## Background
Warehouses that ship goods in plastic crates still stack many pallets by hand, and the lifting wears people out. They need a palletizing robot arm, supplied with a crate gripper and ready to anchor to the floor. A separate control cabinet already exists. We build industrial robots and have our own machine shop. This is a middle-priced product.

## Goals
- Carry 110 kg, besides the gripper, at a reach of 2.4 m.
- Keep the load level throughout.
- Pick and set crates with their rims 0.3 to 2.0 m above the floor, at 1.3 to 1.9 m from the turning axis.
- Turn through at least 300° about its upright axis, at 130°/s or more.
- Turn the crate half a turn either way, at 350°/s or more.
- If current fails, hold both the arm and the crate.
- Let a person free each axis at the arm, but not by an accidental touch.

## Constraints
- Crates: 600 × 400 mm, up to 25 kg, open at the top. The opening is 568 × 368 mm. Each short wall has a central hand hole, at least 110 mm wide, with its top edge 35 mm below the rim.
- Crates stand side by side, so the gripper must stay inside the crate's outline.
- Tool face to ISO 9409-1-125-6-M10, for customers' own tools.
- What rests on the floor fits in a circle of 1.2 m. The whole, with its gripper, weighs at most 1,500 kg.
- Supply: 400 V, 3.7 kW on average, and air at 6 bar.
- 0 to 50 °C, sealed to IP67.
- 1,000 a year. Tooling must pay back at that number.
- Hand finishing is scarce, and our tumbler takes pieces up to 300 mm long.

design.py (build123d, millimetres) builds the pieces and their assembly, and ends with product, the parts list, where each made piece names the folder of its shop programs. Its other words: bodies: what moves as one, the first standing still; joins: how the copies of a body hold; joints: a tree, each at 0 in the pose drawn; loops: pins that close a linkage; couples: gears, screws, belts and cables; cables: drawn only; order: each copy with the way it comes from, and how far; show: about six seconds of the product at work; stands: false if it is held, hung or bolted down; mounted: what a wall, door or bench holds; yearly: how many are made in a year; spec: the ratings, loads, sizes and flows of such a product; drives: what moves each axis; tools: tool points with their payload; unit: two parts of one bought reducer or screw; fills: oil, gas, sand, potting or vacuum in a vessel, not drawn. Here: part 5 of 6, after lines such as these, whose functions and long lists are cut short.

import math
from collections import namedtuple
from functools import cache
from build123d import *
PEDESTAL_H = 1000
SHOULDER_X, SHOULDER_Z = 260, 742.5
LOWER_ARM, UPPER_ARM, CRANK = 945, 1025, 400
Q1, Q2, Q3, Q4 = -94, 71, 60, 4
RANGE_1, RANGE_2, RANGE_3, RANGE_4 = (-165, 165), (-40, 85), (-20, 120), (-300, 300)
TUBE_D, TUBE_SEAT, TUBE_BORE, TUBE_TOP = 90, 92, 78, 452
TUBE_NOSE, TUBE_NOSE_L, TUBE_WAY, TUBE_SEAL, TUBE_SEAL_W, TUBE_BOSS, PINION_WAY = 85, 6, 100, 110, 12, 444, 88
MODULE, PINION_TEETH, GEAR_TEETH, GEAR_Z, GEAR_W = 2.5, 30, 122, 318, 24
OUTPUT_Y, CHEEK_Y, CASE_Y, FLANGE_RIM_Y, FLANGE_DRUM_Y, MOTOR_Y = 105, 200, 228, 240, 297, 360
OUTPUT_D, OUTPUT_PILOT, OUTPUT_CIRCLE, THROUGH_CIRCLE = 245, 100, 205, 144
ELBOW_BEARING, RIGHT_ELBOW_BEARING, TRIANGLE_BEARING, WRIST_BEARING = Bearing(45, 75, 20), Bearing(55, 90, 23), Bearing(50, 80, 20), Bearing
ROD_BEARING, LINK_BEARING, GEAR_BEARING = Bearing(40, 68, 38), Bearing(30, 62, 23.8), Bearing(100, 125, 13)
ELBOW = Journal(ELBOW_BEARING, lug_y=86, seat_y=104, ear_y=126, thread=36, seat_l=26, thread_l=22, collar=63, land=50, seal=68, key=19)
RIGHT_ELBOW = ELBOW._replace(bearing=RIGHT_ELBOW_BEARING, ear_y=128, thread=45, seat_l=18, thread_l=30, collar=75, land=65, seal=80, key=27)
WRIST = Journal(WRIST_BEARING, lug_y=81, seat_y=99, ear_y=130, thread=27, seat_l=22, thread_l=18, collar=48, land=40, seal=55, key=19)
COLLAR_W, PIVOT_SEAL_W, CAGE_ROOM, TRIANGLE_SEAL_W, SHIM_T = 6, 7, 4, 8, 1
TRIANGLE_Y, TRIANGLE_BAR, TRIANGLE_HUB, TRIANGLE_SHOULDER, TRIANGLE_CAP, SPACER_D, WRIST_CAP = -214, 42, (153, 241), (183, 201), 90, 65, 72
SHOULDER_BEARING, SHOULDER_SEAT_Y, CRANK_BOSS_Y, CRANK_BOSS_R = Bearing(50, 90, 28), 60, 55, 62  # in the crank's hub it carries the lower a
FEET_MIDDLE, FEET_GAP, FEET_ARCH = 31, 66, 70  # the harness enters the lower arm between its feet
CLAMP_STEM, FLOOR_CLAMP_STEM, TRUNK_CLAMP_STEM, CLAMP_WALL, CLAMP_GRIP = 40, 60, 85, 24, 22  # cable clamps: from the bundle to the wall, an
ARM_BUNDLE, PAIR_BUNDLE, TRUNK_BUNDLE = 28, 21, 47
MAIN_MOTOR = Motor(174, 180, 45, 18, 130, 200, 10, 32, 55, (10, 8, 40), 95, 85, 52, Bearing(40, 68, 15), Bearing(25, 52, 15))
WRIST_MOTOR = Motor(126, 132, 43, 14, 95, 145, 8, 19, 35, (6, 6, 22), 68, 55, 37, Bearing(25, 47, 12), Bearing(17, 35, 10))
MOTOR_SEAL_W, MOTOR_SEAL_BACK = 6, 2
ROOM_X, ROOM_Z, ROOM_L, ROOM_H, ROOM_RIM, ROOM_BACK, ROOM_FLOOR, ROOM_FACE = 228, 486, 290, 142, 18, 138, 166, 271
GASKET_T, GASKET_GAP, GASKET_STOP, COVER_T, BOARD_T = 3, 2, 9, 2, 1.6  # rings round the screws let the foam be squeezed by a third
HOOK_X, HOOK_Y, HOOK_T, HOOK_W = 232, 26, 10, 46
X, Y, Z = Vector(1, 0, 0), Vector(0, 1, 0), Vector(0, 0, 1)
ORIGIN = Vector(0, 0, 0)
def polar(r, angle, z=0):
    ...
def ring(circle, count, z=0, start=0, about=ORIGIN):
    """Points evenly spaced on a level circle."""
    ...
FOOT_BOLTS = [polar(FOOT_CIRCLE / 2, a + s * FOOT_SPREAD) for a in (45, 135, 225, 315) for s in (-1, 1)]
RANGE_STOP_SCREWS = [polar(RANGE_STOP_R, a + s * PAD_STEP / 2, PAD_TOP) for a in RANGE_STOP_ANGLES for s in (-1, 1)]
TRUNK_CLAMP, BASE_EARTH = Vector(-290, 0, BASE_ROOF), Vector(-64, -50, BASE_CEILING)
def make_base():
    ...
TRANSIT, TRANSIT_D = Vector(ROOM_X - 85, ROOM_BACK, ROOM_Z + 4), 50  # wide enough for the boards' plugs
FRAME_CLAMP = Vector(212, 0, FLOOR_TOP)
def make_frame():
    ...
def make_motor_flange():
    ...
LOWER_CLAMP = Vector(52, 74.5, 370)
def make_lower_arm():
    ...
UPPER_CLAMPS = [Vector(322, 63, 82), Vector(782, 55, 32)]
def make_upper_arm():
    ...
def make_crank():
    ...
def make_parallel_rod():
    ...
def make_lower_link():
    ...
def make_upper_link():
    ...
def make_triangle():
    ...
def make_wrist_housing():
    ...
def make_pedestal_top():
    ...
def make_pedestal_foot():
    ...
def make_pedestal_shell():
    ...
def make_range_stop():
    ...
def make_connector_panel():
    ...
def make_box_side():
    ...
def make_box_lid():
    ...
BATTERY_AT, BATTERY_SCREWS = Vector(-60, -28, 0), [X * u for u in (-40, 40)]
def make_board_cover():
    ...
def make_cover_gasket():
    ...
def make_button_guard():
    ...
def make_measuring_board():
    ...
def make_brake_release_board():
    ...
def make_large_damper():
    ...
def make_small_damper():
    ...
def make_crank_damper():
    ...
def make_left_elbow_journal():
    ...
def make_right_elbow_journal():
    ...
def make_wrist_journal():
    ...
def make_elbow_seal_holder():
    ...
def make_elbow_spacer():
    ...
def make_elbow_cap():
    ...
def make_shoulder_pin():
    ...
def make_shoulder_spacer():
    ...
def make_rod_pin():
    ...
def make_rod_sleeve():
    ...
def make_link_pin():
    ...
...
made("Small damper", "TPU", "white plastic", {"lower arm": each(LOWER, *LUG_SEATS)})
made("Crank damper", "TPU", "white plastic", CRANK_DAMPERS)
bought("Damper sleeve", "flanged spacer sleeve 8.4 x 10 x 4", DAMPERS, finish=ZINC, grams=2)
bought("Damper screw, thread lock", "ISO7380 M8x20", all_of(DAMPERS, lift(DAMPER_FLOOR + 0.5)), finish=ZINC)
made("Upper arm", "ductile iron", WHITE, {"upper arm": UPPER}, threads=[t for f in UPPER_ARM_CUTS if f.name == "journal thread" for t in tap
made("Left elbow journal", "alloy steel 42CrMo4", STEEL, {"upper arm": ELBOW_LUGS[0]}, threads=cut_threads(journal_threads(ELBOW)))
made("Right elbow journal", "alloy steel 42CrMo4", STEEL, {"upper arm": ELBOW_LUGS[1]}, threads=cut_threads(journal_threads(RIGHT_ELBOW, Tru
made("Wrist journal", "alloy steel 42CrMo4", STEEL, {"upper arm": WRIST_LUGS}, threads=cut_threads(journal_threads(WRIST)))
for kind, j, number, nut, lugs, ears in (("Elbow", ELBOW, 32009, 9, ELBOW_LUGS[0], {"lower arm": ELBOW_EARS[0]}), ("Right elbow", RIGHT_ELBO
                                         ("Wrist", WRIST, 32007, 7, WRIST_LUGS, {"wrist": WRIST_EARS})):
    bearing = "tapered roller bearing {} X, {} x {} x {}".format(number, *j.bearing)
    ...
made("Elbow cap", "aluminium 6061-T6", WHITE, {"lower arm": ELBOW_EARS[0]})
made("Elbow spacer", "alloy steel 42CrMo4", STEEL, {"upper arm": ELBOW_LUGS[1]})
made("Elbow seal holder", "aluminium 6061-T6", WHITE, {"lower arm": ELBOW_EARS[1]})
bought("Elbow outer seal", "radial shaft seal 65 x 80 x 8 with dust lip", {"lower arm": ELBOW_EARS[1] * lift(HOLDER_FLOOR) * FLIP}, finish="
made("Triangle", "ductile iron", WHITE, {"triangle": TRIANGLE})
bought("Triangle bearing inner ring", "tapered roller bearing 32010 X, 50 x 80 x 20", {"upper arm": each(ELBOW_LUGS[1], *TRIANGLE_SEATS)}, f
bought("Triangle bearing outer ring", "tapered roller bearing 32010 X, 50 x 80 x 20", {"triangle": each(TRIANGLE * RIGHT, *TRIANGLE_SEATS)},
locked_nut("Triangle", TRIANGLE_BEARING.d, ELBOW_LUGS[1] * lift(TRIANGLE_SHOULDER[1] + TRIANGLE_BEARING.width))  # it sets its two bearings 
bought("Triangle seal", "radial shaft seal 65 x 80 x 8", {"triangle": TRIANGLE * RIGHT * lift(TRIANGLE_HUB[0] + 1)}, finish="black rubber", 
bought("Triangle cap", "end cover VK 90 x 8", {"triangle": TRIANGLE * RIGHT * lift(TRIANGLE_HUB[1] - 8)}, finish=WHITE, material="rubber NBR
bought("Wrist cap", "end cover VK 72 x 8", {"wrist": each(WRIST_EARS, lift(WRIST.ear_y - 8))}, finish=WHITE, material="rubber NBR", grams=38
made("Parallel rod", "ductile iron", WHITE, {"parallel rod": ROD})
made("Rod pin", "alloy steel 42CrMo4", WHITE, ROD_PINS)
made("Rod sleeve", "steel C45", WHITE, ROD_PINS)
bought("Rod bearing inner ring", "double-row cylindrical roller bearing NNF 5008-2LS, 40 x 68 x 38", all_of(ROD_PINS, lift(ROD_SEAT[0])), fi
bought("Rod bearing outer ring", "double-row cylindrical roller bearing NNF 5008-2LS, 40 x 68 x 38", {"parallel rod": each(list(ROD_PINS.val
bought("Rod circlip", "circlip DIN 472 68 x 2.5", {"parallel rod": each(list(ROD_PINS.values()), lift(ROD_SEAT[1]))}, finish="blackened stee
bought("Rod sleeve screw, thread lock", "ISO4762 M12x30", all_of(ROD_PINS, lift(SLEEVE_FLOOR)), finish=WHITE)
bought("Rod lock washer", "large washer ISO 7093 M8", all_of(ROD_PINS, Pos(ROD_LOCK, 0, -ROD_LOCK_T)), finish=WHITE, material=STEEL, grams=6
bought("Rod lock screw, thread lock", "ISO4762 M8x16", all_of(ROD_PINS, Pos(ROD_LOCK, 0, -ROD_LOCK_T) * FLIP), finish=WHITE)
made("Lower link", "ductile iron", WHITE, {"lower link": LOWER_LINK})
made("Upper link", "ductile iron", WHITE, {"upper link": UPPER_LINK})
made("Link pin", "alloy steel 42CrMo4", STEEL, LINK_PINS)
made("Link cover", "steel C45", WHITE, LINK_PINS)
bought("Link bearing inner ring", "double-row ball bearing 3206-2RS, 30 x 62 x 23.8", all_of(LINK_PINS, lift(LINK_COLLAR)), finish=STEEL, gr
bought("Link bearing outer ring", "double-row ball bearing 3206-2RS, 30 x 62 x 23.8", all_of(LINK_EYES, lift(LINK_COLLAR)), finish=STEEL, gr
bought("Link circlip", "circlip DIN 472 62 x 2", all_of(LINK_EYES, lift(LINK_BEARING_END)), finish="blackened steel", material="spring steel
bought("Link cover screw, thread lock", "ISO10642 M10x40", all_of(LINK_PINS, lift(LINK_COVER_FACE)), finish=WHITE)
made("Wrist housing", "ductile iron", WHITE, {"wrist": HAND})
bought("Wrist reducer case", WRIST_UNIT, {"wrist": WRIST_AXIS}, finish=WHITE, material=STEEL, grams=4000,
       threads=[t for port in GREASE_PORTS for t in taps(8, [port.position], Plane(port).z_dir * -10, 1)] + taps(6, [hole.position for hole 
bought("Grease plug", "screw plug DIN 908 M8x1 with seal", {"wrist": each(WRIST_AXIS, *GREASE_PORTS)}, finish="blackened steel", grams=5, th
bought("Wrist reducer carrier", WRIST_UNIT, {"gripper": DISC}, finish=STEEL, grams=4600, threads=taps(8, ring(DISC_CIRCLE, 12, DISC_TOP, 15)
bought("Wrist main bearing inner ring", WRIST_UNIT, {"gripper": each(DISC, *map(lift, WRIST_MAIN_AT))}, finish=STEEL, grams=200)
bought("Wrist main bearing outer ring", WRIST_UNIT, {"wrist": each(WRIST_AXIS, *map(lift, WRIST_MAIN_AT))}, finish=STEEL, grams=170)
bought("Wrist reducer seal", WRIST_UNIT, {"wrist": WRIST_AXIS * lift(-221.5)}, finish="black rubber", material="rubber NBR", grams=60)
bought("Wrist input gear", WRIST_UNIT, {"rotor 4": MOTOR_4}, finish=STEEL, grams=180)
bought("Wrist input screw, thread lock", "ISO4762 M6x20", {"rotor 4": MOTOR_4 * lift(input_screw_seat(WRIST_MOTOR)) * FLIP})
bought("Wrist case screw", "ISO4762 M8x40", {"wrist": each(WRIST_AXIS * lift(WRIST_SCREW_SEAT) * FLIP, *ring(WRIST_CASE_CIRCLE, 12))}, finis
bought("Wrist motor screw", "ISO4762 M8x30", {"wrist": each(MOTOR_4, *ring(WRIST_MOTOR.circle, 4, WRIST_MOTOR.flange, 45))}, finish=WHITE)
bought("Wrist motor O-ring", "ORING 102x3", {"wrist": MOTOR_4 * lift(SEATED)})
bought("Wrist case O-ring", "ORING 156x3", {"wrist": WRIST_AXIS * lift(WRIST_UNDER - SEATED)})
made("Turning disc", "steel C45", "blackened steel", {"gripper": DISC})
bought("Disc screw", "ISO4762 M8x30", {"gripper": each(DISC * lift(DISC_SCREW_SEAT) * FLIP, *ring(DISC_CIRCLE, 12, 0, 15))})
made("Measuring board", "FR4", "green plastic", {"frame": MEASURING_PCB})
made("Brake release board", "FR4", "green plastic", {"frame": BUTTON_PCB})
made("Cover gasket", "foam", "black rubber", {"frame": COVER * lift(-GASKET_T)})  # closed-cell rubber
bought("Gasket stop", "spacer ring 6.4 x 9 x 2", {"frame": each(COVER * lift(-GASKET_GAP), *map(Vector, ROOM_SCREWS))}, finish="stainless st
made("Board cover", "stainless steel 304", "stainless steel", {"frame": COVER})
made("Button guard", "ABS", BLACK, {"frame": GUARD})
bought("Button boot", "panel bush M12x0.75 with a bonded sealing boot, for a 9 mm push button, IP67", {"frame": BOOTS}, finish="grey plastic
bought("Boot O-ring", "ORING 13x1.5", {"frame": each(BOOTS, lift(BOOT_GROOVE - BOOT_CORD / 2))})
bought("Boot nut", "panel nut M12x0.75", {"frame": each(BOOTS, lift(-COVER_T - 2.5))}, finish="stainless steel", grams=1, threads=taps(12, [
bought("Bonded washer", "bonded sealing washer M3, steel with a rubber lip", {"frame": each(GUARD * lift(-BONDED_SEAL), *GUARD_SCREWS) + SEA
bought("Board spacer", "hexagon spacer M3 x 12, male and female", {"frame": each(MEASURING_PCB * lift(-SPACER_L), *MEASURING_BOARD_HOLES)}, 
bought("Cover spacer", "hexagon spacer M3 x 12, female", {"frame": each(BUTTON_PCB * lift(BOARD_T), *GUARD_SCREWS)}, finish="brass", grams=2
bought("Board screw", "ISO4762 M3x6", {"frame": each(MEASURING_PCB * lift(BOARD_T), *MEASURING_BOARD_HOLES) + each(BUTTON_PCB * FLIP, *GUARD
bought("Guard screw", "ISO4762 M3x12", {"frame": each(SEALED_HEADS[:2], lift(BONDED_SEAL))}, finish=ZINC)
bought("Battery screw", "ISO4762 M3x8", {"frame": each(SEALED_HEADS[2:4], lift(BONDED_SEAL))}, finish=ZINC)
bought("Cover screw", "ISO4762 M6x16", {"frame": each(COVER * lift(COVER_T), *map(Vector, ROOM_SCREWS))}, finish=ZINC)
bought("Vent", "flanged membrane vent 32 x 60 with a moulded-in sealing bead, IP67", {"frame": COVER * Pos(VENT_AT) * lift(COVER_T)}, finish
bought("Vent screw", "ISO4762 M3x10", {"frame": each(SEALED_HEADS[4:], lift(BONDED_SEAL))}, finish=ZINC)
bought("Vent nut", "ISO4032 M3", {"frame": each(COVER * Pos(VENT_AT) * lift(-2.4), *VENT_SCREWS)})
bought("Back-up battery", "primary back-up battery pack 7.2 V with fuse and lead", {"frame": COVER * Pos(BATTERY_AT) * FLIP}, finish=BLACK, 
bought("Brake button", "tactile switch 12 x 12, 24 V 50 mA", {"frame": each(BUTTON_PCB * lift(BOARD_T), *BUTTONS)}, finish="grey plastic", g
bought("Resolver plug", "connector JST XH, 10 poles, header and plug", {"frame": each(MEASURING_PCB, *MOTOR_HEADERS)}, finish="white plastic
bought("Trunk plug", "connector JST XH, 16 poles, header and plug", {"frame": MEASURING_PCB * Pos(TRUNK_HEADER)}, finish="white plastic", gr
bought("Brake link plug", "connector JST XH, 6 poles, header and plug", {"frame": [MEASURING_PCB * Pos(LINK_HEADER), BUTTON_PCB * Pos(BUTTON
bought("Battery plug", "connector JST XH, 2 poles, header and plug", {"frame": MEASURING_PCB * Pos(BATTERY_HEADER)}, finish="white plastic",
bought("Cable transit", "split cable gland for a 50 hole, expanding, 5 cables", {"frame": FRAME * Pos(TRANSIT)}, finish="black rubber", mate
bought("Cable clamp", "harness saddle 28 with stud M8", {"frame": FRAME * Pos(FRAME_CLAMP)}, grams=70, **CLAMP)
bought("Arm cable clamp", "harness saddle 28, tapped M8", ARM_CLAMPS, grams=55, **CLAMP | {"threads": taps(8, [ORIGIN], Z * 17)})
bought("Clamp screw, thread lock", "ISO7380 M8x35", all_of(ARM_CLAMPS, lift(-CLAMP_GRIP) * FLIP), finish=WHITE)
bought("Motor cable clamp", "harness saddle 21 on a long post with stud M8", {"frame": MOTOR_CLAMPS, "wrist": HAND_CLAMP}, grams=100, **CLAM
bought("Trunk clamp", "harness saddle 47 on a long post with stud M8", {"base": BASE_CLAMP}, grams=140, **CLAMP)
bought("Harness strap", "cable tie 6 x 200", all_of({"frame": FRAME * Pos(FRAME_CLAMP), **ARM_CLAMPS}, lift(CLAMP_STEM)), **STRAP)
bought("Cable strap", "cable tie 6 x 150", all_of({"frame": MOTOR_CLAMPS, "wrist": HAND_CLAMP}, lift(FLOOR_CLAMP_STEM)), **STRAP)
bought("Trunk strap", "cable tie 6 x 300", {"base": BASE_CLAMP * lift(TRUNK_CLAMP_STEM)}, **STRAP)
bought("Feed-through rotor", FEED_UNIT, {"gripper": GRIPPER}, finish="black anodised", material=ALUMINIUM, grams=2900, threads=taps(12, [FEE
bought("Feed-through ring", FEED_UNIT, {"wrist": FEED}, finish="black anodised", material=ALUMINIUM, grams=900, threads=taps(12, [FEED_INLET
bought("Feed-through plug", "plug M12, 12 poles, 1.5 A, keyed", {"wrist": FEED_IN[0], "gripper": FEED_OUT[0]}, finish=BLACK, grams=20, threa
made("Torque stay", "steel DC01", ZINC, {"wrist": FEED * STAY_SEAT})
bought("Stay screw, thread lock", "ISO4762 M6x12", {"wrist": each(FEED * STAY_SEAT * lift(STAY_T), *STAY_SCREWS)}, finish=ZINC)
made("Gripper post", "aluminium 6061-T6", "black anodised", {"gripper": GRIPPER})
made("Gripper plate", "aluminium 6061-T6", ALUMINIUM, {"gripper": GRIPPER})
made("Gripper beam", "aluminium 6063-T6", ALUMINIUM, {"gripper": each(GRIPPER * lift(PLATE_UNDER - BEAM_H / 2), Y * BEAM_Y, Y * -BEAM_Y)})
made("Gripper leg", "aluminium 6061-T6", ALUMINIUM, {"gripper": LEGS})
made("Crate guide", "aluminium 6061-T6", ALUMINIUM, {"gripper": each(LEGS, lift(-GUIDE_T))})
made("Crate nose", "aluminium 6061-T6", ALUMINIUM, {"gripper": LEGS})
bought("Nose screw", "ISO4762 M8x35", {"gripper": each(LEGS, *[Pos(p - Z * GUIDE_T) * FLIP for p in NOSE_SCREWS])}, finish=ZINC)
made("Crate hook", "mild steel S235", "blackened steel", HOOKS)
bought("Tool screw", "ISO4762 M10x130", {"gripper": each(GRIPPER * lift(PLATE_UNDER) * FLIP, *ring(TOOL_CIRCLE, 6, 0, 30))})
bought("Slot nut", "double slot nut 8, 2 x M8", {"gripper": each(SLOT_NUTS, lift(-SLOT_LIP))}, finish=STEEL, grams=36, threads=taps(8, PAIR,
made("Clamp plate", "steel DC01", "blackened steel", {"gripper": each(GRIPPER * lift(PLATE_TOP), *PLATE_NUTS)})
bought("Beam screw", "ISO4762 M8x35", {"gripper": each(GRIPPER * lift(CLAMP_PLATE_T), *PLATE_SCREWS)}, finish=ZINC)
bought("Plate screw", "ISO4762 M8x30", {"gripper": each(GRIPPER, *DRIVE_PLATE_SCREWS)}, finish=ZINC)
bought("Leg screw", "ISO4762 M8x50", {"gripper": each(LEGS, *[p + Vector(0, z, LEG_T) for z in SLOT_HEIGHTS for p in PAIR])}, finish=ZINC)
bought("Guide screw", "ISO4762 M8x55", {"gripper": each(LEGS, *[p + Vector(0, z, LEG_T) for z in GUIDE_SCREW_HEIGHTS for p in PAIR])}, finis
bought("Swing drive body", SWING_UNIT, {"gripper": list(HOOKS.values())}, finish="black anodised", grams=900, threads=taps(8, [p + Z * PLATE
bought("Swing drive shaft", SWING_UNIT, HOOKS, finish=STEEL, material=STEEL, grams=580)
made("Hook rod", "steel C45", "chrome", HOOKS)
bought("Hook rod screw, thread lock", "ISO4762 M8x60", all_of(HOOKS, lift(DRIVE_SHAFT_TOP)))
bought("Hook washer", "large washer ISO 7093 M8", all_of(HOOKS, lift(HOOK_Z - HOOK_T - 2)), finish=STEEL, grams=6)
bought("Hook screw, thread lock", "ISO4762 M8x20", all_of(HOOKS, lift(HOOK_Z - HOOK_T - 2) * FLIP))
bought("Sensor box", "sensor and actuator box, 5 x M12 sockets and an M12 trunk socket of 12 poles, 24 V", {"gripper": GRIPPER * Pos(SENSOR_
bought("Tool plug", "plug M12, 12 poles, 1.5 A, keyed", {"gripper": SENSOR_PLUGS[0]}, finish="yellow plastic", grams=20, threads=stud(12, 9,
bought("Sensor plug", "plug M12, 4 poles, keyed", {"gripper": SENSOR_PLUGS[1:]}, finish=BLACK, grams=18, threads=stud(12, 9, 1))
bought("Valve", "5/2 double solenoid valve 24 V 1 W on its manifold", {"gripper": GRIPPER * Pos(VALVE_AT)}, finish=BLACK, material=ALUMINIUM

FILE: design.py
bought("Valve and box screw", "ISO4762 M4x25", {"gripper": each(GRIPPER * Pos(SENSOR_BOX_AT) * lift(16), *BOX_FEET) + each(GRIPPER * Pos(VALVE_AT) * lift(16), *VALVE_FEET)}, finish=ZINC)
bought("Sensor stand", "sensor rod mounting kit, 10 mm", {"gripper": STAND}, finish="stainless steel", grams=380)
bought("Stand screw", "ISO4762 M8x20", {"gripper": each(STAND * lift(10), *PAIR)}, finish=ZINC)
bought("Crate sensor", "photoelectric sensor M18x1, 24 V", {"gripper": SENSOR}, finish="stainless steel", grams=60, threads=[thread(True, 18, Z * -24, Z * 8, 1)])
PIECES["Sensor stand"]["threads"] = taps(18, [(-SENSOR_REACH, SENSOR_DROP - 8, SENSOR_OUT)], Y * 16, 1)

if __name__ == "__main__":
    assembly = Compound(children=[
        *copies("Pedestal foot", make_pedestal_foot()),  # Pedestal foot
        *copies("Pedestal shell", make_pedestal_shell()),  # Pedestal shell
        *copies("Pedestal top", make_pedestal_top()),  # Pedestal top
        *copies("Base", make_base()),  # Base
        *copies("Guide pin", guide_pin()),  # Guide pin
        *copies("Diamond guide pin", guide_pin(True)),  # Diamond guide pin
        *copies("Foot washer", washer(25, 44, 4)),  # Foot washer
        *copies("Foot bolt", hex_bolt(24, 90, 36, 15)),  # Foot bolt
        *copies("Range stop", make_range_stop()),  # Range stop
        *copies("Range stop screw", cap_screw(12, 35)),  # Range stop screw
        *copies("Box side", make_box_side()),  # Box side
        *copies("Connector panel", make_connector_panel()),  # Connector panel
        *copies("Box lid", make_box_lid()),  # Box lid
        *copies("Box nut", clinch_nut()),  # Box nut
        *copies("Box washer", washer(6.4, 12, 1.6)),  # Box washer
        *copies("Box screw", cap_screw(6, 12)),  # Box screw
        *copies("Power socket", power_socket()),  # Power socket
        *copies("Power plug", power_plug()),  # Power plug
        *copies("Signal socket", signal_socket(0)),  # Signal socket
        *copies("Signal plug", signal_plug(0)),  # Signal plug
        *copies("Tool signal socket", signal_socket(1)),  # Tool signal socket
        *copies("Tool signal plug", signal_plug(1)),  # Tool signal plug
        *copies("Socket screw", cap_screw(4, 10)),  # Socket screw
        *copies("Air inlet", air_inlet()),  # Air inlet
        *copies("Air inlet nut", hex_nut(16, 22, 6)),  # Air inlet nut
        *copies("Earth lug", ring_lug()),  # Earth lug
        *copies("Earth stud", cap_screw(8, 25)),  # Earth stud
        *copies("Earth nut", hex_nut(8, 13, 6.8)),  # Earth nut
        *copies("Earth screw, thread lock", cap_screw(8, 16)),  # Earth screw, thread lock
        *copies("Waist reducer hub", waist_hub()),  # Waist reducer hub
        *copies("Waist reducer case", waist_case()),  # Waist reducer case
        *copies("Waist main bearing inner ring", ball_bearing(WAIST_MAIN, True)),  # Waist main bearing inner ring
        *copies("Waist main bearing outer ring", ball_bearing(WAIST_MAIN, False)),  # Waist main bearing outer ring
        *copies("Waist reducer seal", lip_seal(320, 350, 11, 1.8)),  # Waist reducer seal
        *copies("Centre gear", centre_gear()),  # Centre gear
        *copies("Centre gear bearing inner ring", ball_bearing(GEAR_BEARING, True)),  # Centre gear bearing inner ring
        *copies("Centre gear bearing outer ring", ball_bearing(GEAR_BEARING, False)),  # Centre gear bearing outer ring
        *copies("Hub screw", cap_screw(16, 65)),  # Hub screw
        *copies("Waist case screw", cap_screw(12, 80)),  # Waist case screw
        *copies("Hub O-ring", o_ring("hub")),  # Hub O-ring
        *copies("Tube O-ring", o_ring("tube")),  # Tube O-ring
        *copies("Waist case O-ring", waist_o_ring()),  # Waist case O-ring
        *copies("Cable tube", make_cable_tube()),  # Cable tube
        *copies("Cable tube seal", lip_seal(TUBE_D, TUBE_SEAL, TUBE_SEAL_W)),  # Cable tube seal
        *copies("Tube grommet", tube_grommet()),  # Tube grommet
        *copies("Drain nipple", drain_nipple()),  # Drain nipple
        *copies("Oil outlet", oil_outlet()),  # Oil outlet
        *copies("Oil level plug", level_plug()),  # Oil level plug
        *copies("Drain nut", hex_nut(16, 22, 6)),  # Drain nut
        *copies("Frame", make_frame()),  # Frame
        *copies("Stop pin", make_stop_pin()),  # Stop pin
        *copies("Gauge seat screw", cap_screw(8, 12)),  # Gauge seat screw
        *copies("Waist pinion", make_waist_pinion()),  # Waist pinion
        *copies("Pinion washer", washer(11, 40, 5)),  # Pinion washer
        *copies("Pinion screw, thread lock", cap_screw(10, 25)),  # Pinion screw, thread lock
        *copies("Main motor housing", motor_housing(MAIN_MOTOR)),  # Main motor housing
        *copies("Main motor cover", motor_cover(MAIN_MOTOR)),  # Main motor cover
        *copies("Main motor stator", motor_stator(MAIN_MOTOR)),  # Main motor stator
        *copies("Main motor brake", motor_brake(MAIN_MOTOR)),  # Main motor brake
        *copies("Main motor resolver", motor_resolver(MAIN_MOTOR)),  # Main motor resolver
        *copies("Main motor plug", main_motor_plug()),  # Main motor plug
        *copies("Main motor rotor", motor_rotor(MAIN_MOTOR)),  # Main motor rotor
        *copies("Main motor shaft seal", lip_seal(MAIN_MOTOR.front.d, MAIN_MOTOR.seal, MOTOR_SEAL_W, 0.4)),  # Main motor shaft seal
        *copies("Main motor front bearing inner ring", ball_bearing(MAIN_MOTOR.front, True)),  # Main motor front bearing inner ring
        *copies("Main motor front bearing outer ring", ball_bearing(MAIN_MOTOR.front, False)),  # Main motor front bearing outer ring
        *copies("Main motor rear bearing inner ring", ball_bearing(MAIN_MOTOR.rear, True)),  # Main motor rear bearing inner ring
        *copies("Main motor rear bearing outer ring", ball_bearing(MAIN_MOTOR.rear, False)),  # Main motor rear bearing outer ring
        *copies("Main motor key", motor_key(MAIN_MOTOR)),  # Main motor key

        *copies("Wrist motor housing", motor_housing(WRIST_MOTOR)),  # Wrist motor housing
        *copies("Wrist motor cover", motor_cover(WRIST_MOTOR)),  # Wrist motor cover
        *copies("Wrist motor stator", motor_stator(WRIST_MOTOR)),  # Wrist motor stator
        *copies("Wrist motor brake", motor_brake(WRIST_MOTOR)),  # Wrist motor brake
        *copies("Wrist motor resolver", motor_resolver(WRIST_MOTOR)),  # Wrist motor resolver
        *copies("Wrist motor plug", wrist_motor_plug()),  # Wrist motor plug
        *copies("Wrist motor rotor", motor_rotor(WRIST_MOTOR)),  # Wrist motor rotor
        *copies("Wrist motor shaft seal", lip_seal(WRIST_MOTOR.front.d, WRIST_MOTOR.seal, MOTOR_SEAL_W, 0.4)),  # Wrist motor shaft seal
        *copies("Wrist motor front bearing inner ring", ball_bearing(WRIST_MOTOR.front, True)),  # Wrist motor front bearing inner ring
        *copies("Wrist motor front bearing outer ring", ball_bearing(WRIST_MOTOR.front, False)),  # Wrist motor front bearing outer ring
        *copies("Wrist motor rear bearing inner ring", ball_bearing(WRIST_MOTOR.rear, True)),  # Wrist motor rear bearing inner ring
        *copies("Wrist motor rear bearing outer ring", ball_bearing(WRIST_MOTOR.rear, False)),  # Wrist motor rear bearing outer ring
        *copies("Wrist motor key", motor_key(WRIST_MOTOR)),  # Wrist motor key
        *copies("Shoulder reducer case", shoulder_case()),  # Shoulder reducer case
        *copies("Shoulder reducer carrier", shoulder_carrier()),  # Shoulder reducer carrier
        *copies("Shoulder main bearing inner ring", ball_bearing(SHOULDER_MAIN, True)),  # Shoulder main bearing inner ring
        *copies("Shoulder main bearing outer ring", ball_bearing(SHOULDER_MAIN, False)),  # Shoulder main bearing outer ring
        *copies("Shoulder reducer seal", lip_seal(OUTPUT_D, SHOULDER_MAIN.outer, 13, 1.7)),  # Shoulder reducer seal
        *copies("Shoulder input gear", input_gear(MAIN_MOTOR, 52, 36, -155)),  # Shoulder input gear
        *copies("Shoulder input screw, thread lock", cap_screw(10, 35)),  # Shoulder input screw, thread lock
        *copies("Shoulder case screw", cap_screw(8, 35)),  # Shoulder case screw
        *copies("Shoulder case pin", diamond_pin()),  # Shoulder case pin
        *copies("Motor flange", make_motor_flange()),  # Motor flange
        *copies("Flange screw", cap_screw(12, 60)),  # Flange screw
        *copies("Main motor screw", cap_screw(10, 35)),  # Main motor screw
        *copies("Main motor O-ring", o_ring("main motor")),  # Main motor O-ring
        *copies("Flange O-ring", o_ring("flange")),  # Flange O-ring
        *copies("Output O-ring", o_ring("output")),  # Output O-ring
        *copies("Output pilot O-ring", o_ring("output pilot")),  # Output pilot O-ring
        *copies("Oil plug", oil_plug()),  # Oil plug
        *copies("Oil drain coupling", oil_coupling()),  # Oil drain coupling
        *copies("Lower arm", make_lower_arm()),  # Lower arm
        *copies("Lower arm screw", cap_screw(12, 50)),  # Lower arm screw
        *copies("Lower arm bolt", cap_screw(16, 150)),  # Lower arm bolt
        *copies("Crank", make_crank()),  # Crank
        *copies("Crank bolt", cap_screw(16, 150)),  # Crank bolt
        *copies("Friction shim", friction_shim()),  # Friction shim
        *copies("Shoulder pin", make_shoulder_pin()),  # Shoulder pin
        *copies("Shoulder spacer", make_shoulder_spacer()),  # Shoulder spacer
        *copies("Shoulder bearing inner ring", roller_bearing(SHOULDER_BEARING, True)),  # Shoulder bearing inner ring
        *copies("Shoulder bearing outer ring", roller_bearing(SHOULDER_BEARING, False)),  # Shoulder bearing outer ring
        *copies("Shoulder circlip", circlip(SHOULDER_BEARING.outer)),  # Shoulder circlip
        *copies("Shoulder pin screw, thread lock", cap_screw(16, 70)),  # Shoulder pin screw, thread lock
        *copies("Diamond pin", diamond_pin()),  # Diamond pin
        *copies("Large damper", make_large_damper()),  # Large damper
        *copies("Small damper", make_small_damper()),  # Small damper
        *copies("Crank damper", make_crank_damper()),  # Crank damper
        *copies("Damper sleeve", flanged_sleeve()),  # Damper sleeve
        *copies("Damper screw, thread lock", button_screw(8, 20)),  # Damper screw, thread lock
        *copies("Upper arm", make_upper_arm()),  # Upper arm
        *copies("Left elbow journal", make_left_elbow_journal()),  # Left elbow journal
        *copies("Right elbow journal", make_right_elbow_journal()),  # Right elbow journal
        *copies("Wrist journal", make_wrist_journal()),  # Wrist journal
        *copies("Elbow bearing inner ring", taper_bearing(ELBOW_BEARING, True)),  # Elbow bearing inner ring
        *copies("Elbow bearing outer ring", taper_bearing(ELBOW_BEARING, False)),  # Elbow bearing outer ring
        *copies("Elbow lock nut", lock_nut(ELBOW_BEARING.d)),  # Elbow lock nut
        *copies("Elbow seal", lip_seal(ELBOW.land, ELBOW.seal, PIVOT_SEAL_W)),  # Elbow seal
        *copies("Elbow shim", shim(ELBOW_BEARING.d)),  # Elbow shim
        *copies("Elbow tab washer", tab_washer(ELBOW_BEARING.d)),  # Elbow tab washer
        *copies("Right elbow bearing inner ring", taper_bearing(RIGHT_ELBOW_BEARING, True)),  # Right elbow bearing inner ring
        *copies("Right elbow bearing outer ring", taper_bearing(RIGHT_ELBOW_BEARING, False)),  # Right elbow bearing outer ring
        *copies("Right elbow lock nut", lock_nut(RIGHT_ELBOW_BEARING.d)),  # Right elbow lock nut
        *copies("Right elbow seal", lip_seal(RIGHT_ELBOW.land, RIGHT_ELBOW.seal, PIVOT_SEAL_W)),  # Right elbow seal
        *copies("Right elbow shim", shim(RIGHT_ELBOW_BEARING.d)),  # Right elbow shim
        *copies("Right elbow tab washer", tab_washer(RIGHT_ELBOW_BEARING.d)),  # Right elbow tab washer
        *copies("Wrist bearing inner ring", taper_bearing(WRIST_BEARING, True)),  # Wrist bearing inner ring
        *copies("Wrist bearing outer ring", taper_bearing(WRIST_BEARING, False)),  # Wrist bearing outer ring
        *copies("Wrist lock nut", lock_nut(WRIST_BEARING.d)),  # Wrist lock nut
        *copies("Wrist seal", lip_seal(WRIST.land, WRIST.seal, PIVOT_SEAL_W)),  # Wrist seal
        *copies("Wrist shim", shim(WRIST_BEARING.d)),  # Wrist shim
        *copies("Wrist tab washer", tab_washer(WRIST_BEARING.d)),  # Wrist tab washer
        *copies("Elbow cap", make_elbow_cap()),  # Elbow cap
        *copies("Elbow spacer", make_elbow_spacer()),  # Elbow spacer
        *copies("Elbow seal holder", make_elbow_seal_holder()),  # Elbow seal holder
        *copies("Elbow outer seal", lip_seal(SPACER_D, RIGHT_ELBOW.seal, TRIANGLE_SEAL_W)),  # Elbow outer seal
        *copies("Triangle", make_triangle()),  # Triangle
        *copies("Triangle bearing inner ring", taper_bearing(TRIANGLE_BEARING, True)),  # Triangle bearing inner ring
        *copies("Triangle bearing outer ring", taper_bearing(TRIANGLE_BEARING, False)),  # Triangle bearing outer ring
        *copies("Triangle lock nut", lock_nut(TRIANGLE_BEARING.d)),  # Triangle lock nut
        *copies("Triangle tab washer", tab_washer(TRIANGLE_BEARING.d)),  # Triangle tab washer
        *copies("Triangle seal", lip_seal(SPACER_D, TRIANGLE_BEARING.outer, TRIANGLE_SEAL_W)),  # Triangle seal
        *copies("Triangle cap", sealing_cap(TRIANGLE_CAP)),  # Triangle cap
        *copies("Wrist cap", sealing_cap(WRIST_CAP)),  # Wrist cap
        *copies("Parallel rod", make_parallel_rod()),  # Parallel rod
        *copies("Rod pin", make_rod_pin()),  # Rod pin
        *copies("Rod sleeve", make_rod_sleeve()),  # Rod sleeve
        *copies("Rod bearing inner ring", roller_bearing(ROD_BEARING, True)),  # Rod bearing inner ring
        *copies("Rod bearing outer ring", roller_bearing(ROD_BEARING, False)),  # Rod bearing outer ring
        *copies("Rod circlip", circlip(ROD_BEARING.outer)),  # Rod circlip
        *copies("Rod sleeve screw, thread lock", cap_screw(12, 30)),  # Rod sleeve screw, thread lock
        *copies("Rod lock washer", washer(8.4, 24, 2)),  # Rod lock washer
        *copies("Rod lock screw, thread lock", cap_screw(8, 16)),  # Rod lock screw, thread lock
        *copies("Lower link", make_lower_link()),  # Lower link
        *copies("Upper link", make_upper_link()),  # Upper link
        *copies("Link pin", make_link_pin()),  # Link pin
        *copies("Link cover", make_link_cover()),  # Link cover
        *copies("Link bearing inner ring", ball_bearing(LINK_BEARING, True, 2)),  # Link bearing inner ring
        *copies("Link bearing outer ring", ball_bearing(LINK_BEARING, False, 2)),  # Link bearing outer ring
        *copies("Link circlip", circlip(LINK_BEARING.outer)),  # Link circlip
        *copies("Link cover screw, thread lock", countersunk_screw(10, 40)),  # Link cover screw, thread lock
        *copies("Wrist housing", make_wrist_housing()),  # Wrist housing
        *copies("Wrist reducer case", wrist_case()),  # Wrist reducer case
        *copies("Grease plug", grease_plug()),  # Grease plug
        *copies("Wrist reducer carrier", wrist_carrier()),  # Wrist reducer carrier
        *copies("Wrist main bearing inner ring", ball_bearing(WRIST_MAIN, True)),  # Wrist main bearing inner ring
        *copies("Wrist main bearing outer ring", ball_bearing(WRIST_MAIN, False)),  # Wrist main bearing outer ring
        *copies("Wrist reducer seal", lip_seal(126, WRIST_MAIN.outer, 10, 1.3)),  # Wrist reducer seal
        *copies("Wrist input gear", input_gear(WRIST_MOTOR, 32, 20, -66)),  # Wrist input gear
        *copies("Wrist input screw, thread lock", cap_screw(6, 20)),  # Wrist input screw, thread lock
        *copies("Wrist case screw", cap_screw(8, 40)),  # Wrist case screw
        *copies("Wrist motor screw", cap_screw(8, 30)),  # Wrist motor screw
        *copies("Wrist motor O-ring", o_ring("wrist motor")),  # Wrist motor O-ring
        *copies("Wrist case O-ring", o_ring("wrist")),  # Wrist case O-ring
        *copies("Turning disc", make_turning_disc()),  # Turning disc
        *copies("Disc screw", cap_screw(8, 30)),  # Disc screw
        *copies("Measuring board", make_measuring_board()),  # Measuring board
        *copies("Brake release board", make_brake_release_board()),  # Brake release board
        *copies("Cover gasket", make_cover_gasket()),  # Cover gasket
        *copies("Gasket stop", washer(6.4, GASKET_STOP, GASKET_GAP)),  # Gasket stop
        *copies("Board cover", make_board_cover()),  # Board cover
        *copies("Button guard", make_button_guard()),  # Button guard
        *copies("Button boot", button_boot()),  # Button boot
        *copies("Boot O-ring", boot_o_ring()),  # Boot O-ring
        *copies("Boot nut", hex_nut(12, 14, 2.5)),  # Boot nut
        *copies("Bonded washer", washer(3.6, 7.5, BONDED_SEAL)),  # Bonded washer
        *copies("Board spacer", board_spacer()),  # Board spacer
        *copies("Cover spacer", cover_spacer()),  # Cover spacer
        *copies("Board screw", cap_screw(3, 6)),  # Board screw
        *copies("Guard screw", cap_screw(3, 12)),  # Guard screw
        *copies("Battery screw", cap_screw(3, 8)),  # Battery screw
        *copies("Cover screw", cap_screw(6, 16)),  # Cover screw
        *copies("Vent", vent()),  # Vent
        *copies("Vent screw", cap_screw(3, 10)),  # Vent screw
        *copies("Vent nut", hex_nut(3, 5.5, 2.4)),  # Vent nut
        *copies("Back-up battery", battery()),  # Back-up battery
        *copies("Brake button", brake_button()),  # Brake button
        *copies("Resolver plug", board_plug(10)),  # Resolver plug
        *copies("Trunk plug", board_plug(16)),  # Trunk plug
        *copies("Brake link plug", board_plug(6)),  # Brake link plug
        *copies("Battery plug", board_plug(2)),  # Battery plug
        *copies("Cable transit", cable_transit()),  # Cable transit
        *copies("Cable clamp", cable_clamp(ARM_BUNDLE, CLAMP_STEM)),  # Cable clamp
        *copies("Arm cable clamp", cable_clamp(ARM_BUNDLE, CLAMP_STEM, True)),  # Arm cable clamp
        *copies("Clamp screw, thread lock", button_screw(8, 35)),  # Clamp screw, thread lock
        *copies("Motor cable clamp", cable_clamp(PAIR_BUNDLE, FLOOR_CLAMP_STEM)),  # Motor cable clamp
        *copies("Trunk clamp", cable_clamp(TRUNK_BUNDLE, TRUNK_CLAMP_STEM)),  # Trunk clamp
        *copies("Harness strap", cable_strap(ARM_BUNDLE)),  # Harness strap
        *copies("Cable strap", cable_strap(PAIR_BUNDLE)),  # Cable strap
        *copies("Trunk strap", cable_strap(TRUNK_BUNDLE)),  # Trunk strap
        *copies("Feed-through rotor", feed_through_rotor()),  # Feed-through rotor
        *copies("Feed-through ring", feed_through_ring()),  # Feed-through ring
        *copies("Feed-through plug", sensor_plug()),  # Feed-through plug
        *copies("Torque stay", make_torque_stay()),  # Torque stay
        *copies("Stay screw, thread lock", cap_screw(6, 12)),  # Stay screw, thread lock
        *copies("Gripper post", make_gripper_post()),  # Gripper post
        *copies("Gripper plate", make_gripper_plate()),  # Gripper plate
        *copies("Gripper beam", make_gripper_beam()),  # Gripper beam
        *copies("Gripper leg", make_gripper_leg()),  # Gripper leg
        *copies("Crate guide", make_crate_guide()),  # Crate guide
        *copies("Crate nose", make_crate_nose()),  # Crate nose
        *copies("Nose screw", cap_screw(8, 35)),  # Nose screw
        *copies("Crate hook", make_crate_hook()),  # Crate hook
        *copies("Tool screw", cap_screw(10, 130)),  # Tool screw
        *copies("Slot nut", slot_nut()),  # Slot nut
        *copies("Clamp plate", make_clamp_plate()),  # Clamp plate
        *copies("Beam screw", cap_screw(8, 35)),  # Beam screw
        *copies("Plate screw", cap_screw(8, 30)),  # Plate screw
        *copies("Leg screw", cap_screw(8, 50)),  # Leg screw
        *copies("Guide screw", cap_screw(8, 55)),  # Guide screw
        *copies("Swing drive body", swing_drive_body()),  # Swing drive body
        *copies("Swing drive shaft", swing_drive_shaft()),  # Swing drive shaft
        *copies("Hook rod", make_hook_rod()),  # Hook rod
        *copies("Hook rod screw, thread lock", cap_screw(8, 60)),  # Hook rod screw, thread lock
        *copies("Hook washer", washer(8.4, 24, 2)),  # Hook washer
        *copies("Hook screw, thread lock", cap_screw(8, 20)),  # Hook screw, thread lock
        *copies("Sensor box", sensor_box()),  # Sensor box
        *copies("Tool plug", sensor_plug()),  # Tool plug
        *copies("Sensor plug", sensor_plug()),  # Sensor plug
        *copies("Valve", valve()),  # Valve
        *copies("Valve and box screw", cap_screw(4, 25)),  # Valve and box screw
        *copies("Sensor stand", sensor_stand()),  # Sensor stand
        *copies("Stand screw", cap_screw(8, 20)),  # Stand screw
        *copies("Crate sensor", crate_sensor()),  # Crate sensor
    ])

# ================================================================ joints
def names(*pieces):
    """All copies of these pieces; (piece, 1, 3) gives only those."""
    return [f"{p}-{k}" if isinstance(p, str) else f"{p[0]}-{k}" for p in pieces for k in (range(1, len(PLACES[p]) + 1) if isinstance(p, str) else p[1:])]


def spot(place, point=ORIGIN):
    return [round(v, 4) for v in (place * Pos(Vector(point))).position]


def way(place, direction=Z):
    return [round(v, 8) for v in ((place * Pos(Vector(direction))).position - place.position).normalized()]


ACROSS, BACK_ACROSS, UP, DOWN = way(FRAME, Y), way(FRAME, -Y), [0, 0, 1], [0, 0, -1]


def hinge(name, on, moves, place, axis, limits=None, now=0, **more):
    return {"name": name, "type": "hinge", "on": on, "moves": moves, "at": spot(place), "axis": axis, **({"range": [v - now for v in limits]} if limits else {}), **more}


BODIES = {"base": []}
for name, places in PLACES.items():
    for k, (body, _) in enumerate(places, 1):
        BODIES.setdefault(body, []).append(f"{name}-{k}")

# The controller keeps the angle between the arms within 25 to 155 degrees: axis 3 reaches -20 with axis 2 under 45, and 120 with axis 2 over 55.
JOINTS = [
    hinge("axis 1", "base", "frame", BASE * lift(280), UP, RANGE_1, Q1),
    hinge("axis 2", "frame", "lower arm", CHEEKS[0] * lift(178), ACROSS, RANGE_2, Q2, after={"axis 3": sum(RANGE_2) / 2 - Q3}),
    hinge("axis 3", "frame", "crank", CHEEKS[1] * lift(178), ACROSS, RANGE_3, Q3, after={"axis 2": sum(RANGE_3) / 2 - Q2}),
    hinge("elbow", "lower arm", "upper arm", UPPER, ACROSS),
    hinge("rod foot", "crank", "parallel rod", ROD, ACROSS),
    hinge("triangle pivot", "upper arm", "triangle", TRIANGLE * RIGHT * lift(sum(TRIANGLE_SHOULDER) / 2), ACROSS),
    hinge("lower link foot", "frame", "lower link", LOWER_LINK, ACROSS),
    hinge("upper link foot", "triangle", "upper link", UPPER_LINK, ACROSS),
    hinge("wrist pivot", "upper arm", "wrist", HAND, ACROSS),
    hinge("axis 4", "wrist", "gripper", DISC * lift(-180), UP, RANGE_4, Q4),
    hinge("centre gear", "frame", "centre gear", FRAME * lift(GEAR_Z), UP),
    *[hinge(body, "frame", body, place * lift(80), way(place)) for body, place in ROTORS.items()],
    hinge("rotor 4", "wrist", "rotor 4", MOTOR_4 * lift(60), UP),
    *[hinge(body, "gripper", body, place * lift(PLATE_UNDER - DRIVE_H / 2), UP, (0, 90)) for body, place in HOOKS.items()],
]

# ================================================================ harness
# Rails, all from the controller's cabinet. Its two-channel stop circuit brakes the axes, opens the four brake outputs, and then takes the drives' torque away:
#   motor phases  400 V, 15 A lasting and 40 A peak (wrist 5 and 13 A): power socket, then one cable 4 x 4 mm2 (wrist 4 x 1.5) to each motor plug
#   brakes        24 V, 4 x 0.73 A, with a return of their own: signal socket, trunk, measuring board (37 V suppressors, so that they close fast), each motor's signal cable
#   release       24 V, 3 A: signal socket, trunk, brake release board, where each button switches one brake by a transistor. It is dead while the robot runs:
#                 a key switch in the cabinet gives it only with the drives off, also after a stop; without mains, an outside supply plugs into the same socket
#   measurement   24 V, 0.3 A: signal socket, trunk, measuring board; it reads the four resolvers through the signal cables, which also chain the thermistors
#   back-up       7.2 V battery: without mains the measuring board pulses the resolvers from it, and goes on counting turns
#   tool          24 V, 1 A: tool signal socket, tool cable of 12 cores, feed-through, sensor box; from there the valve's two coils, the crate sensor and both swing drives' position sensors
#   air           6 bar: air inlet, hose, feed-through, valve, two hoses to each swing drive; without current the valve stays put, so a crate stays hooked
#   earth         each motor by its cable's fourth core; the castings by the stud on the panel and a wire of 10 mm2 to the base
# The cabinet fuses every rail; the battery has a fuse of its own.
def cable(d, finish, *stations):
    """Stations are (body, place, point, direction), both in the place's own coordinates."""
    return {"d": d, "finish": finish + " plastic", "through": [[body, spot(place, point), way(place, direction)] for body, place, point, direction in stations]}


def on(body, place, *stations):
    return [(body, place, point, direction) for point, direction in stations]


def backward(stations):
    return [(body, place, point, -Vector(direction)) for body, place, point, direction in stations[::-1]]


def up_the_tube(socket, pin, lane):
    """From the back of a socket through the base and up its lane in the cable tube, which is straight with axis 1 in mid-range."""
    midway = lane.rotate(Axis.Z, Q1 / 2)
    return [*on("base", socket, (pin, -Z)),
            *on("base", BASE, *[(TRUNK_CLAMP + Vector(u, 0.75 * lane.Y, -TRUNK_CLAMP_STEM - 0.75 * lane.X), X) for u in (-12, 12)], ((lane.X - 75, lane.Y, 70 - lane.X), X), (lane + Z * TUBE_FOOT, Z),
                (midway + Z * ((TUBE_FOOT + TUBE_TOP) / 2), Z * (TUBE_TOP - TUBE_FOOT) + Z.cross(midway) * math.radians(Q1))),
            *on("frame", FRAME, (lane + Z * TUBE_TOP, Z))]


def clamped(body, clamp, aside):
    """Through a small clamp, so far from its middle."""
    return on(body, clamp, *[((u, aside, FLOOR_CLAMP_STEM), X) for u in (-10, 10)])


def from_board(header, hole):
    """From a plug on the measuring board, out through the transit in the cheek's inner wall."""
    gland = TRANSIT + TRANSIT_WAYS[hole][0]
    over = (Vector(spot(MEASURING_PCB, header + Z * 52)) + Vector(spot(FRAME, gland + Y * 92))) / 2
    run = Vector(spot(FRAME, gland + Y * 92)) - Vector(spot(MEASURING_PCB, header + Z * 52))
    return [*on("frame", MEASURING_PCB, (header + Z * 10, Z)), *on("frame", Pos(), (over, run)), *on("frame", FRAME, (gland + Y * 50, -Y), (gland - Y * 24, -Y))]


def under_motor(s, inward, shift):
    """The bow under a shoulder motor, on the left (s = 1) or the right; the signal cable runs inward of the power cable."""
    y, x = MOTOR_Y + MAIN_MOTOR.length + 17, SHOULDER_X + shift
    bow = [((56, 280, 510 + inward), (0.35, 1, -0.05)), ((150, 410, 484 + inward), (0.7, 1, -0.05))] if s > 0 else [((x - 14, -168, 480 + inward / 2), (0.25, -1, -0.1)), ((x, -350, 470 + inward), (0, -1, 0.08))]
    return on("frame", FRAME, *bow, ((x - 22 * (s > 0), s * (y - 38 - inward / 2), 538 + inward / 2), (0.45 * (s > 0), s * 0.8, 1)), ((x, s * y, SHOULDER_Z - MAIN_MOTOR.width / 2 - 32), Z))


def along_the_arms(a, b):
    """One of the four lines of the arm harness, a to the left and b above the bundle's middle. Its bow under the shoulder pays out as the lower arm leans back."""
    middle = [*on("frame", FRAME, (FRAME_CLAMP + Vector(-14, 0, CLAMP_STEM), X), (FRAME_CLAMP + Vector(14, 0, CLAMP_STEM), X), ((312, 8, 550), (0, 0.1, 1)), ((258, 18, 622), (-1, 0.1, 0.5)), ((212, 27, 694), (0.15, 0.05, 1))),
              *on("lower arm", LOWER, ((4, FEET_MIDDLE, 50), (0.25, 0, 1)), ((44, FEET_MIDDLE, 190), (0.1, 0, 1)), (LOWER_CLAMP - Vector(0, CLAMP_STEM, 14), Z), (LOWER_CLAMP - Vector(0, CLAMP_STEM, -14), Z), ((2, 6, 660), (-0.2, 0, 1)), ((-14, 0, 770), Z), ((-12, 0, 860), (0.1, 0, 1))),
              *on("upper arm", UPPER, ((70, 0, 78), (1, 0, 0.6)), *[(p - Vector(-14 * s, CLAMP_STEM, 1.54 * s), (1, 0, -0.11)) for p in UPPER_CLAMPS for s in (-1, 1)], ((UPPER_ARM - 70, 0, 10), (1, 0, -0.12)))]
    return [(body, place, Vector(point) + Y * a + Vector(direction).normalized().cross(Y) * b, direction) for body, place, point, direction in middle]


def to_wrist_plug(a, pin):
    return [*on("wrist", HAND, ((92, 22 + a, -22 - a), (1, 0.45, -0.35))), *on("wrist", MOTOR_4 * plug_seat(WRIST_MOTOR), ((pin + 38, -98, 11), -X), ((pin, -58, 11), Y))]


def behind_wrist(a, inlet, top):
    """Through the wrist's clamp, and down into the ring of the feed-through."""
    return [*on("wrist", HAND, ((4, 8 + a, -70), (0.1, 0.3, -1)), ((24, 56 + a, -136 - a), (0.5, 0, -0.8))), *clamped("wrist", HAND_CLAMP, -0.6 * a),
            *on("wrist", FEED, ((-125, -64 - 0.75 * a, 72), (1, -0.15, -0.65))), *on("wrist", inlet, (Z * top, -Z))]


def service_loop(y, r):
    """A loose turn in the board room, which lets the cover come off by 250 mm."""
    return on("frame", FRAME, *[((ROOM_X + 20 + 2 * r * p.X, y + 5 * k, ROOM_Z + r * p.Y), (-2 * p.Y, 0.1, p.X)) for k, p in enumerate(polar(1, 90 * k) for k in range(2, 6))])


def to_the_floor(socket, start, drop):
    """A floor cable: it hangs in a bow under the box, and passes behind the pedestal."""
    y = socket.position.Y
    return [*on("base", socket, start), *on("base", BASE, ((-760 + 2 * drop, y, 30), -Z), ((-660, y + 20, -45 - drop), (1, 0.3, 0)), ((-520, y + 130, -28 - drop), (0.5, 1, 0)),
                                            ((-410 - drop, 300 + drop, -160), (0.5, 0.6, -1)), ((-350 - drop, 420 + drop, 30 - PEDESTAL_H), -Z))]


def tool_lead(port, *stations):
    return cable(5, "black", *on("gripper", SENSOR_PLUGS[port], (Z * 48, Z)), *on("gripper", GRIPPER, *stations))


LANES = ring(44, 6, 0, 30)
PLUG_1 = MOTORS[0] * plug_seat(MAIN_MOTOR)
CABLES = [
    cable(13, "white", *up_the_tube(POWER_IN, (0, 27, -16), LANES[2]), *on("frame", FRAME, ((-80, 9, 496), -X)), *clamped("frame", MOTOR_CLAMPS[0], 3.5), *on("frame", FRAME, ((-282, 42, 570), Z)), *on("frame", PLUG_1, ((-8, 0, 32), -Z))),
    cable(13, "white", *up_the_tube(POWER_IN, (0, 9, -16), LANES[1]), *clamped("frame", MOTOR_CLAMPS[1], 3.5), *under_motor(1, 0, 8)),
    cable(13, "white", *up_the_tube(POWER_IN, (0, -9, -16), LANES[4]), *on("frame", FRAME, ((62, -30, 506), X)), *clamped("frame", MOTOR_CLAMPS[2], -3.5), *under_motor(-1, 0, -8)),
    cable(9, "black", *up_the_tube(POWER_IN, (0, -27, -16), ORIGIN), *on("frame", FRAME, ((70, 6, 512), X)), *along_the_arms(6, 6), *to_wrist_plug(6, -11)),

    cable(9, "black", *up_the_tube(SIGNAL_IN[0], (0, 0, -14), LANES[3]), *on("frame", FRAME, ((60, 26, 522), (1, 0.5, 0))), *backward(from_board(TRUNK_HEADER, 0))),
    cable(7, "white", *from_board(MOTOR_HEADERS[0], 2), *on("frame", FRAME, ((60, 56, 470), (-1, -0.2, 0)), ((-80, 24, 490), -X)), *clamped("frame", MOTOR_CLAMPS[0], -6.5), *on("frame", FRAME, ((-276, 56, 574), Z)), *on("frame", PLUG_1, ((12, 0, 32), -Z))),
    cable(7, "white", *from_board(MOTOR_HEADERS[1], 1), *on("frame", FRAME, ((82, 66, 496), -X)), *clamped("frame", MOTOR_CLAMPS[1], -6.5), *under_motor(1, 11, -12)),
    cable(7, "white", *from_board(MOTOR_HEADERS[2], 3), *on("frame", FRAME, ((166, -4, 514), (0.2, -1, 0))), *clamped("frame", MOTOR_CLAMPS[2], 6.5), *under_motor(-1, 11, 12)),
    cable(7, "black", *from_board(MOTOR_HEADERS[3], 4), *on("frame", FRAME, ((142, 50, 482), (-0.1, -1, 0))), *along_the_arms(-6, 6), *to_wrist_plug(-6, 11)),
    cable(8, "black", *up_the_tube(SIGNAL_IN[1], (0, 0, -14), LANES[0]), *on("frame", FRAME, ((76, 7, 498), X)), *along_the_arms(6, -6), *behind_wrist(8, FEED_IN[0], 48)),
    cable(8, "black", *on("gripper", FEED_OUT[0], (Z * 48, Z)), *on("gripper", GRIPPER, ((-160, 60, -16), Z), ((-112, 98, 34), (1, 0.65, 0))), *on("gripper", SENSOR_PLUGS[0], (Z * 48, -Z))),
    cable(10, "blue", *up_the_tube(AIR_IN, (0, 0, -22), LANES[5]), *on("frame", FRAME, ((76, -7, 498), X)), *along_the_arms(-6, -6), *behind_wrist(-8, FEED_IN[1], PUSH_IN)),
    cable(10, "blue", *on("gripper", FEED_OUT[1], (Z * PUSH_IN, Z)), *on("gripper", GRIPPER, ((-93, -103, -77), (0.4, -1, -0.4)), (VALVE_AT + Vector(-56, 0, 8), X))),
    cable(4, "grey", *on("frame", MEASURING_PCB, (LINK_HEADER + Z * 10, Z)), *service_loop(214, 34), *on("frame", BUTTON_PCB, (BUTTON_HEADER - Z * 10, Z))),
    *[cable(1.6, colour, *on("frame", MEASURING_PCB, (BATTERY_HEADER + Vector(u, 0, 10), Z)), *service_loop(208, 42 + u), *on("frame", COVER, (BATTERY_AT + Vector(32, -10, 2 * u - 12), -X))) for colour, u in (("red", -1.25), ("black", 1.25))],
    tool_lead(5, ((112, 142, -4), (0.85, 0.5, 0)), ((146, 178, -120), -Z), ((146, 174, -226), -Z), ((88, 172, -266), (-1, 0, 0.2)), ((25, 182, -240), -X), ((SENSOR_AT.X - SENSOR_REACH, SENSOR_AT.Y + SENSOR_OUT, SENSOR_AT.Z - SENSOR_DROP + 36), -Z)),
    tool_lead(4, ((96, 96, 2), (0.7, -0.7, 0)), ((130, 0, -50), (0, -1, -0.3)), ((98, -100, -70), (-0.7, -0.7, 0)), (VALVE_AT + Vector(38, 0, 30), -X)),
    tool_lead(3, ((74, 112, 14), (1, -0.4, 0)), ((160, 48, -110), -Z), (HOOK_AXES[1] + Vector(-35, 22, -170), X)),
    tool_lead(1, ((-92, 98, -2), (-1, -0.8, 0)), ((-166, 10, -110), -Z), (HOOK_AXES[0] + Vector(35, 22, -170), -X)),
    *[cable(6, "black", *on("gripper", GRIPPER, (VALVE_AT + Vector(s * (20 + u / 2), 0, 44), Z), ((s * 100, -98, -16 - u / 3), (s, 0.7, 0)), ((s * 160, s * HOOK_Y - 12 - u / 2, -110), -Z), ((s * (HOOK_X - 35), s * HOOK_Y - 12 - u / 2, -160), X * s)))
      for s in (1, -1) for u in (-18, 18)],
    cable(24, "grey", *to_the_floor(POWER_IN, (Z * 104, Z), 0)),
    *[cable(10, "black", *to_the_floor(socket, (Z * 68, Z), 20 + 12 * k)) for k, socket in enumerate(SIGNAL_IN)],
    cable(8, "yellow", *to_the_floor(EARTH_LUGS[0], (LUG_END, Z), 44)),
    cable(6, "yellow", *on("base", EARTH_LUGS[1], (LUG_END, Z)), *on("base", BASE, ((-420, -140, 64), (1, 0.5, 0)), ((-150, -70, 70), X)), *on("base", EARTH_LUGS[2], (LUG_END, -Z))),
    cable(10, "blue", *to_the_floor(AIR_IN, ((0, -42, 70), -Y), 32)),
    cable(12, "black", *on("base", OIL_IN, (Z * (DRAIN_NIPPLE_L + HOSE_TAIL - 2), Z)), *on("base", BASE, ((-130, 84, 66), (-1, 0.3, -0.1))), *on("base", OIL_OUT, (Z * (2 - BULKHEAD_L - HOSE_TAIL), Z))),  # oil hose of axis 1
]


# ================================================================ order of assembly
def put(direction, travel, *pieces):
    return {"put": [p for p in pieces if p[0] == "@"] or names(*pieces), "from": direction, "travel": travel}


def group(name, first, *steps):
    return {"group": name, "steps": [{"put": names(*first)}, *steps]}


def one_by_one(piece, travel, *numbers, along=Z):
    """Each copy comes in along its own axis."""
    return [put(way(PLACES[piece][k - 1][1], along), travel, (piece, k)) for k in numbers or range(1, len(PLACES[piece]) + 1)]


def from_the_side(rise, point, piece):
    """Under the frame's overhang a screw comes in toward axis 1, and is then lowered."""
    return {"put": names(piece), "path": [[0, 0, rise], [2 * point.X, 2 * point.Y, 0]]}


def rings(bearing, *numbers):
    return [(f"{bearing} {ring} ring", *numbers) for ring in ("inner", "outer")]


def motor_steps(kind, k, place, gear, screws):
    """A motor gets its key, gear and O-ring on the bench, and goes into its pilot."""
    unit = [(f"{kind} {piece}", k) for piece in ("housing", "cover", "stator", "brake", "resolver", "plug", "rotor", "shaft seal")] + rings(f"{kind} front bearing", k) + rings(f"{kind} rear bearing", k)
    return [group(f"{kind} {k}", unit, put(way(place, X), 30, (f"{kind} key", k)), put(way(place, -Z), 80, (f"{kind} O-ring", k)), *[put(way(place, -Z), 170, piece) for piece in gear]),
            put(way(place), 320, f"@{kind} {k}"), put(way(place), 240, (f"{kind} screw", *screws))]


def shoulder_reducer(k, out):
    unit = [(f"Shoulder reducer {piece}", k) for piece in ("case", "carrier", "seal")] + rings("Shoulder main bearing", 2 * k - 1, 2 * k)
    inward = [-v for v in out]
    return [group(f"reducer {k}", unit, put(inward, 30, ("Output O-ring", k), ("Output pilot O-ring", k), ("Diamond pin", 2 + k), ("Shoulder case pin", k)), *[put(inward, 30, "Friction shim")] * (k == 2)),
            put(out, 200, f"@reducer {k}"), put(out, 80, ("Shoulder case screw", 2 * k - 1, 2 * k))]


def shoulder_cover(k, out):
    return [put(out, 60, ("Flange O-ring", k)), put(out, 100, ("Motor flange", k)), put(out, 150, ("Flange screw", *range(16 * k - 15, 16 * k + 1))), put(out, 90, ("Oil plug", k), ("Oil drain coupling", k)),
            *motor_steps("Main motor", k + 1, MOTORS[k], [("Shoulder input gear", k), ("Shoulder input screw, thread lock", k)], range(4 * k + 1, 4 * k + 5))]


def journal_steps(kind, k, journal, out):
    return [put(out, 220, *piece) for piece in ([journal], [(f"{kind} seal", k)], [(f"{kind} shim", k)], rings(f"{kind} bearing", k), [(f"{kind} tab washer", k)], [(f"{kind} lock nut", k)])]


def eye_steps(kind, outs, first=1):
    return [put(out, 60, *piece) for k, out in enumerate(outs, first) for piece in (rings(f"{kind} bearing", k), [(f"{kind} circlip", k)])]


def damper_screws(*numbers):
    return one_by_one("Damper sleeve", 40, *numbers) + one_by_one("Damper screw, thread lock", 55, *numbers)


def clamp_steps(k, link, to_window):
    """A harness clamp comes in through a side window, and its screw from outside."""
    moves = [Y * -(CLAMP_WALL + 8), Vector(to_window), Y * -200]
    return [{"put": names(("Arm cable clamp", k)), "path": [list(Vector(spot(link, move)) - link.position) for move in moves]}, put(ACROSS, 50, ("Clamp screw, thread lock", k))]


def swing_drive_steps(k):
    """A swing drive gets its rod on the bench, and goes under the gripper's plate."""
    return [group(f"swing drive {k}", [("Swing drive body", k), ("Swing drive shaft", k)], put(DOWN, 50, ("Hook rod", k)), put(UP, 90, ("Hook rod screw, thread lock", k))), put(DOWN, 120, f"@swing drive {k}")]


GRIPPER_X, GRIPPER_Y, GRIPPER_BACK = way(GRIPPER, X), way(GRIPPER, Y), way(GRIPPER, -Y)
BOX_FIXING = ("Box washer", "Box screw")
ORDER = [
    {"put": names("Pedestal foot")}, put(UP, 100, "Pedestal shell"), put(UP, 100, "Pedestal top"), put(UP, 60, "Guide pin", "Diamond guide pin"),
    group("waist", ["Waist reducer hub", "Waist reducer case", "Waist reducer seal", *rings("Waist main bearing", 1, 2)],
          put(UP, 100, *rings("Centre gear bearing", 1)), put(UP, 120, "Centre gear"), put(UP, 50, *rings("Centre gear bearing", 2)), put(UP, 40, ("Diamond pin", 2), "Waist case O-ring"),
          group("frame", ["Frame"], put(BACK_ACROSS, 70, ("Link pin", 1))), put(UP, 100, "@frame"), put(DOWN, 160, "Waist case screw"), put(DOWN, 150, "Stop pin"),
          put(DOWN, 40, "Hub O-ring", "Tube O-ring", ("Diamond pin", 1)), put(DOWN, 120, "Base"), put(DOWN, 240, "Hub screw"), put(DOWN, 470, "Cable tube"),
          put(UP, 40, "Cable tube seal"), *one_by_one("Tube grommet", 40), put(DOWN, 220, "Drain nipple"), put(DOWN, 200, "Trunk clamp", ("Earth lug", 3)), put(DOWN, 200, "Earth screw, thread lock")),
    put(UP, 150, "@waist"), put(UP, 160, "Foot washer"), *[from_the_side(100, p, ("Foot bolt", k)) for k, p in enumerate(FOOT_BOLTS, 1)],
    *one_by_one("Range stop", 120, along=X + Z * 0.02), *[from_the_side(90, p, ("Range stop screw", k)) for k, p in enumerate(RANGE_STOP_SCREWS, 1)],
    *one_by_one("Oil drain coupling", 50, 3), *one_by_one("Oil level plug", 30),
    put(UP, 80, ("Crank damper", 1), ("Cable clamp", 1), ("Motor cable clamp", 1, 2, 3), ("Oil plug", 3), "Gauge seat screw"), *damper_screws(6),
    *motor_steps("Main motor", 1, ROTORS["rotor 1"], ["Waist pinion", "Pinion washer", "Pinion screw, thread lock"], range(1, 5)),
    *shoulder_reducer(1, ACROSS),
    group("lower arm", ["Lower arm"], *clamp_steps(1, LOWER, (-6, 0, 150)), *one_by_one("Large damper", 50, 1, 2), *one_by_one("Small damper", 30), *damper_screws(1, 2, 3, 4)),
    {"put": ["@lower arm"], "path": [list(Vector(BACK_ACROSS) * 20), list(Vector(way(LOWER)) * 500)]}, put(BACK_ACROSS, 330, "Lower arm screw"),
    put(ACROSS, 200, "Lower arm bolt"), *shoulder_cover(1, ACROSS),
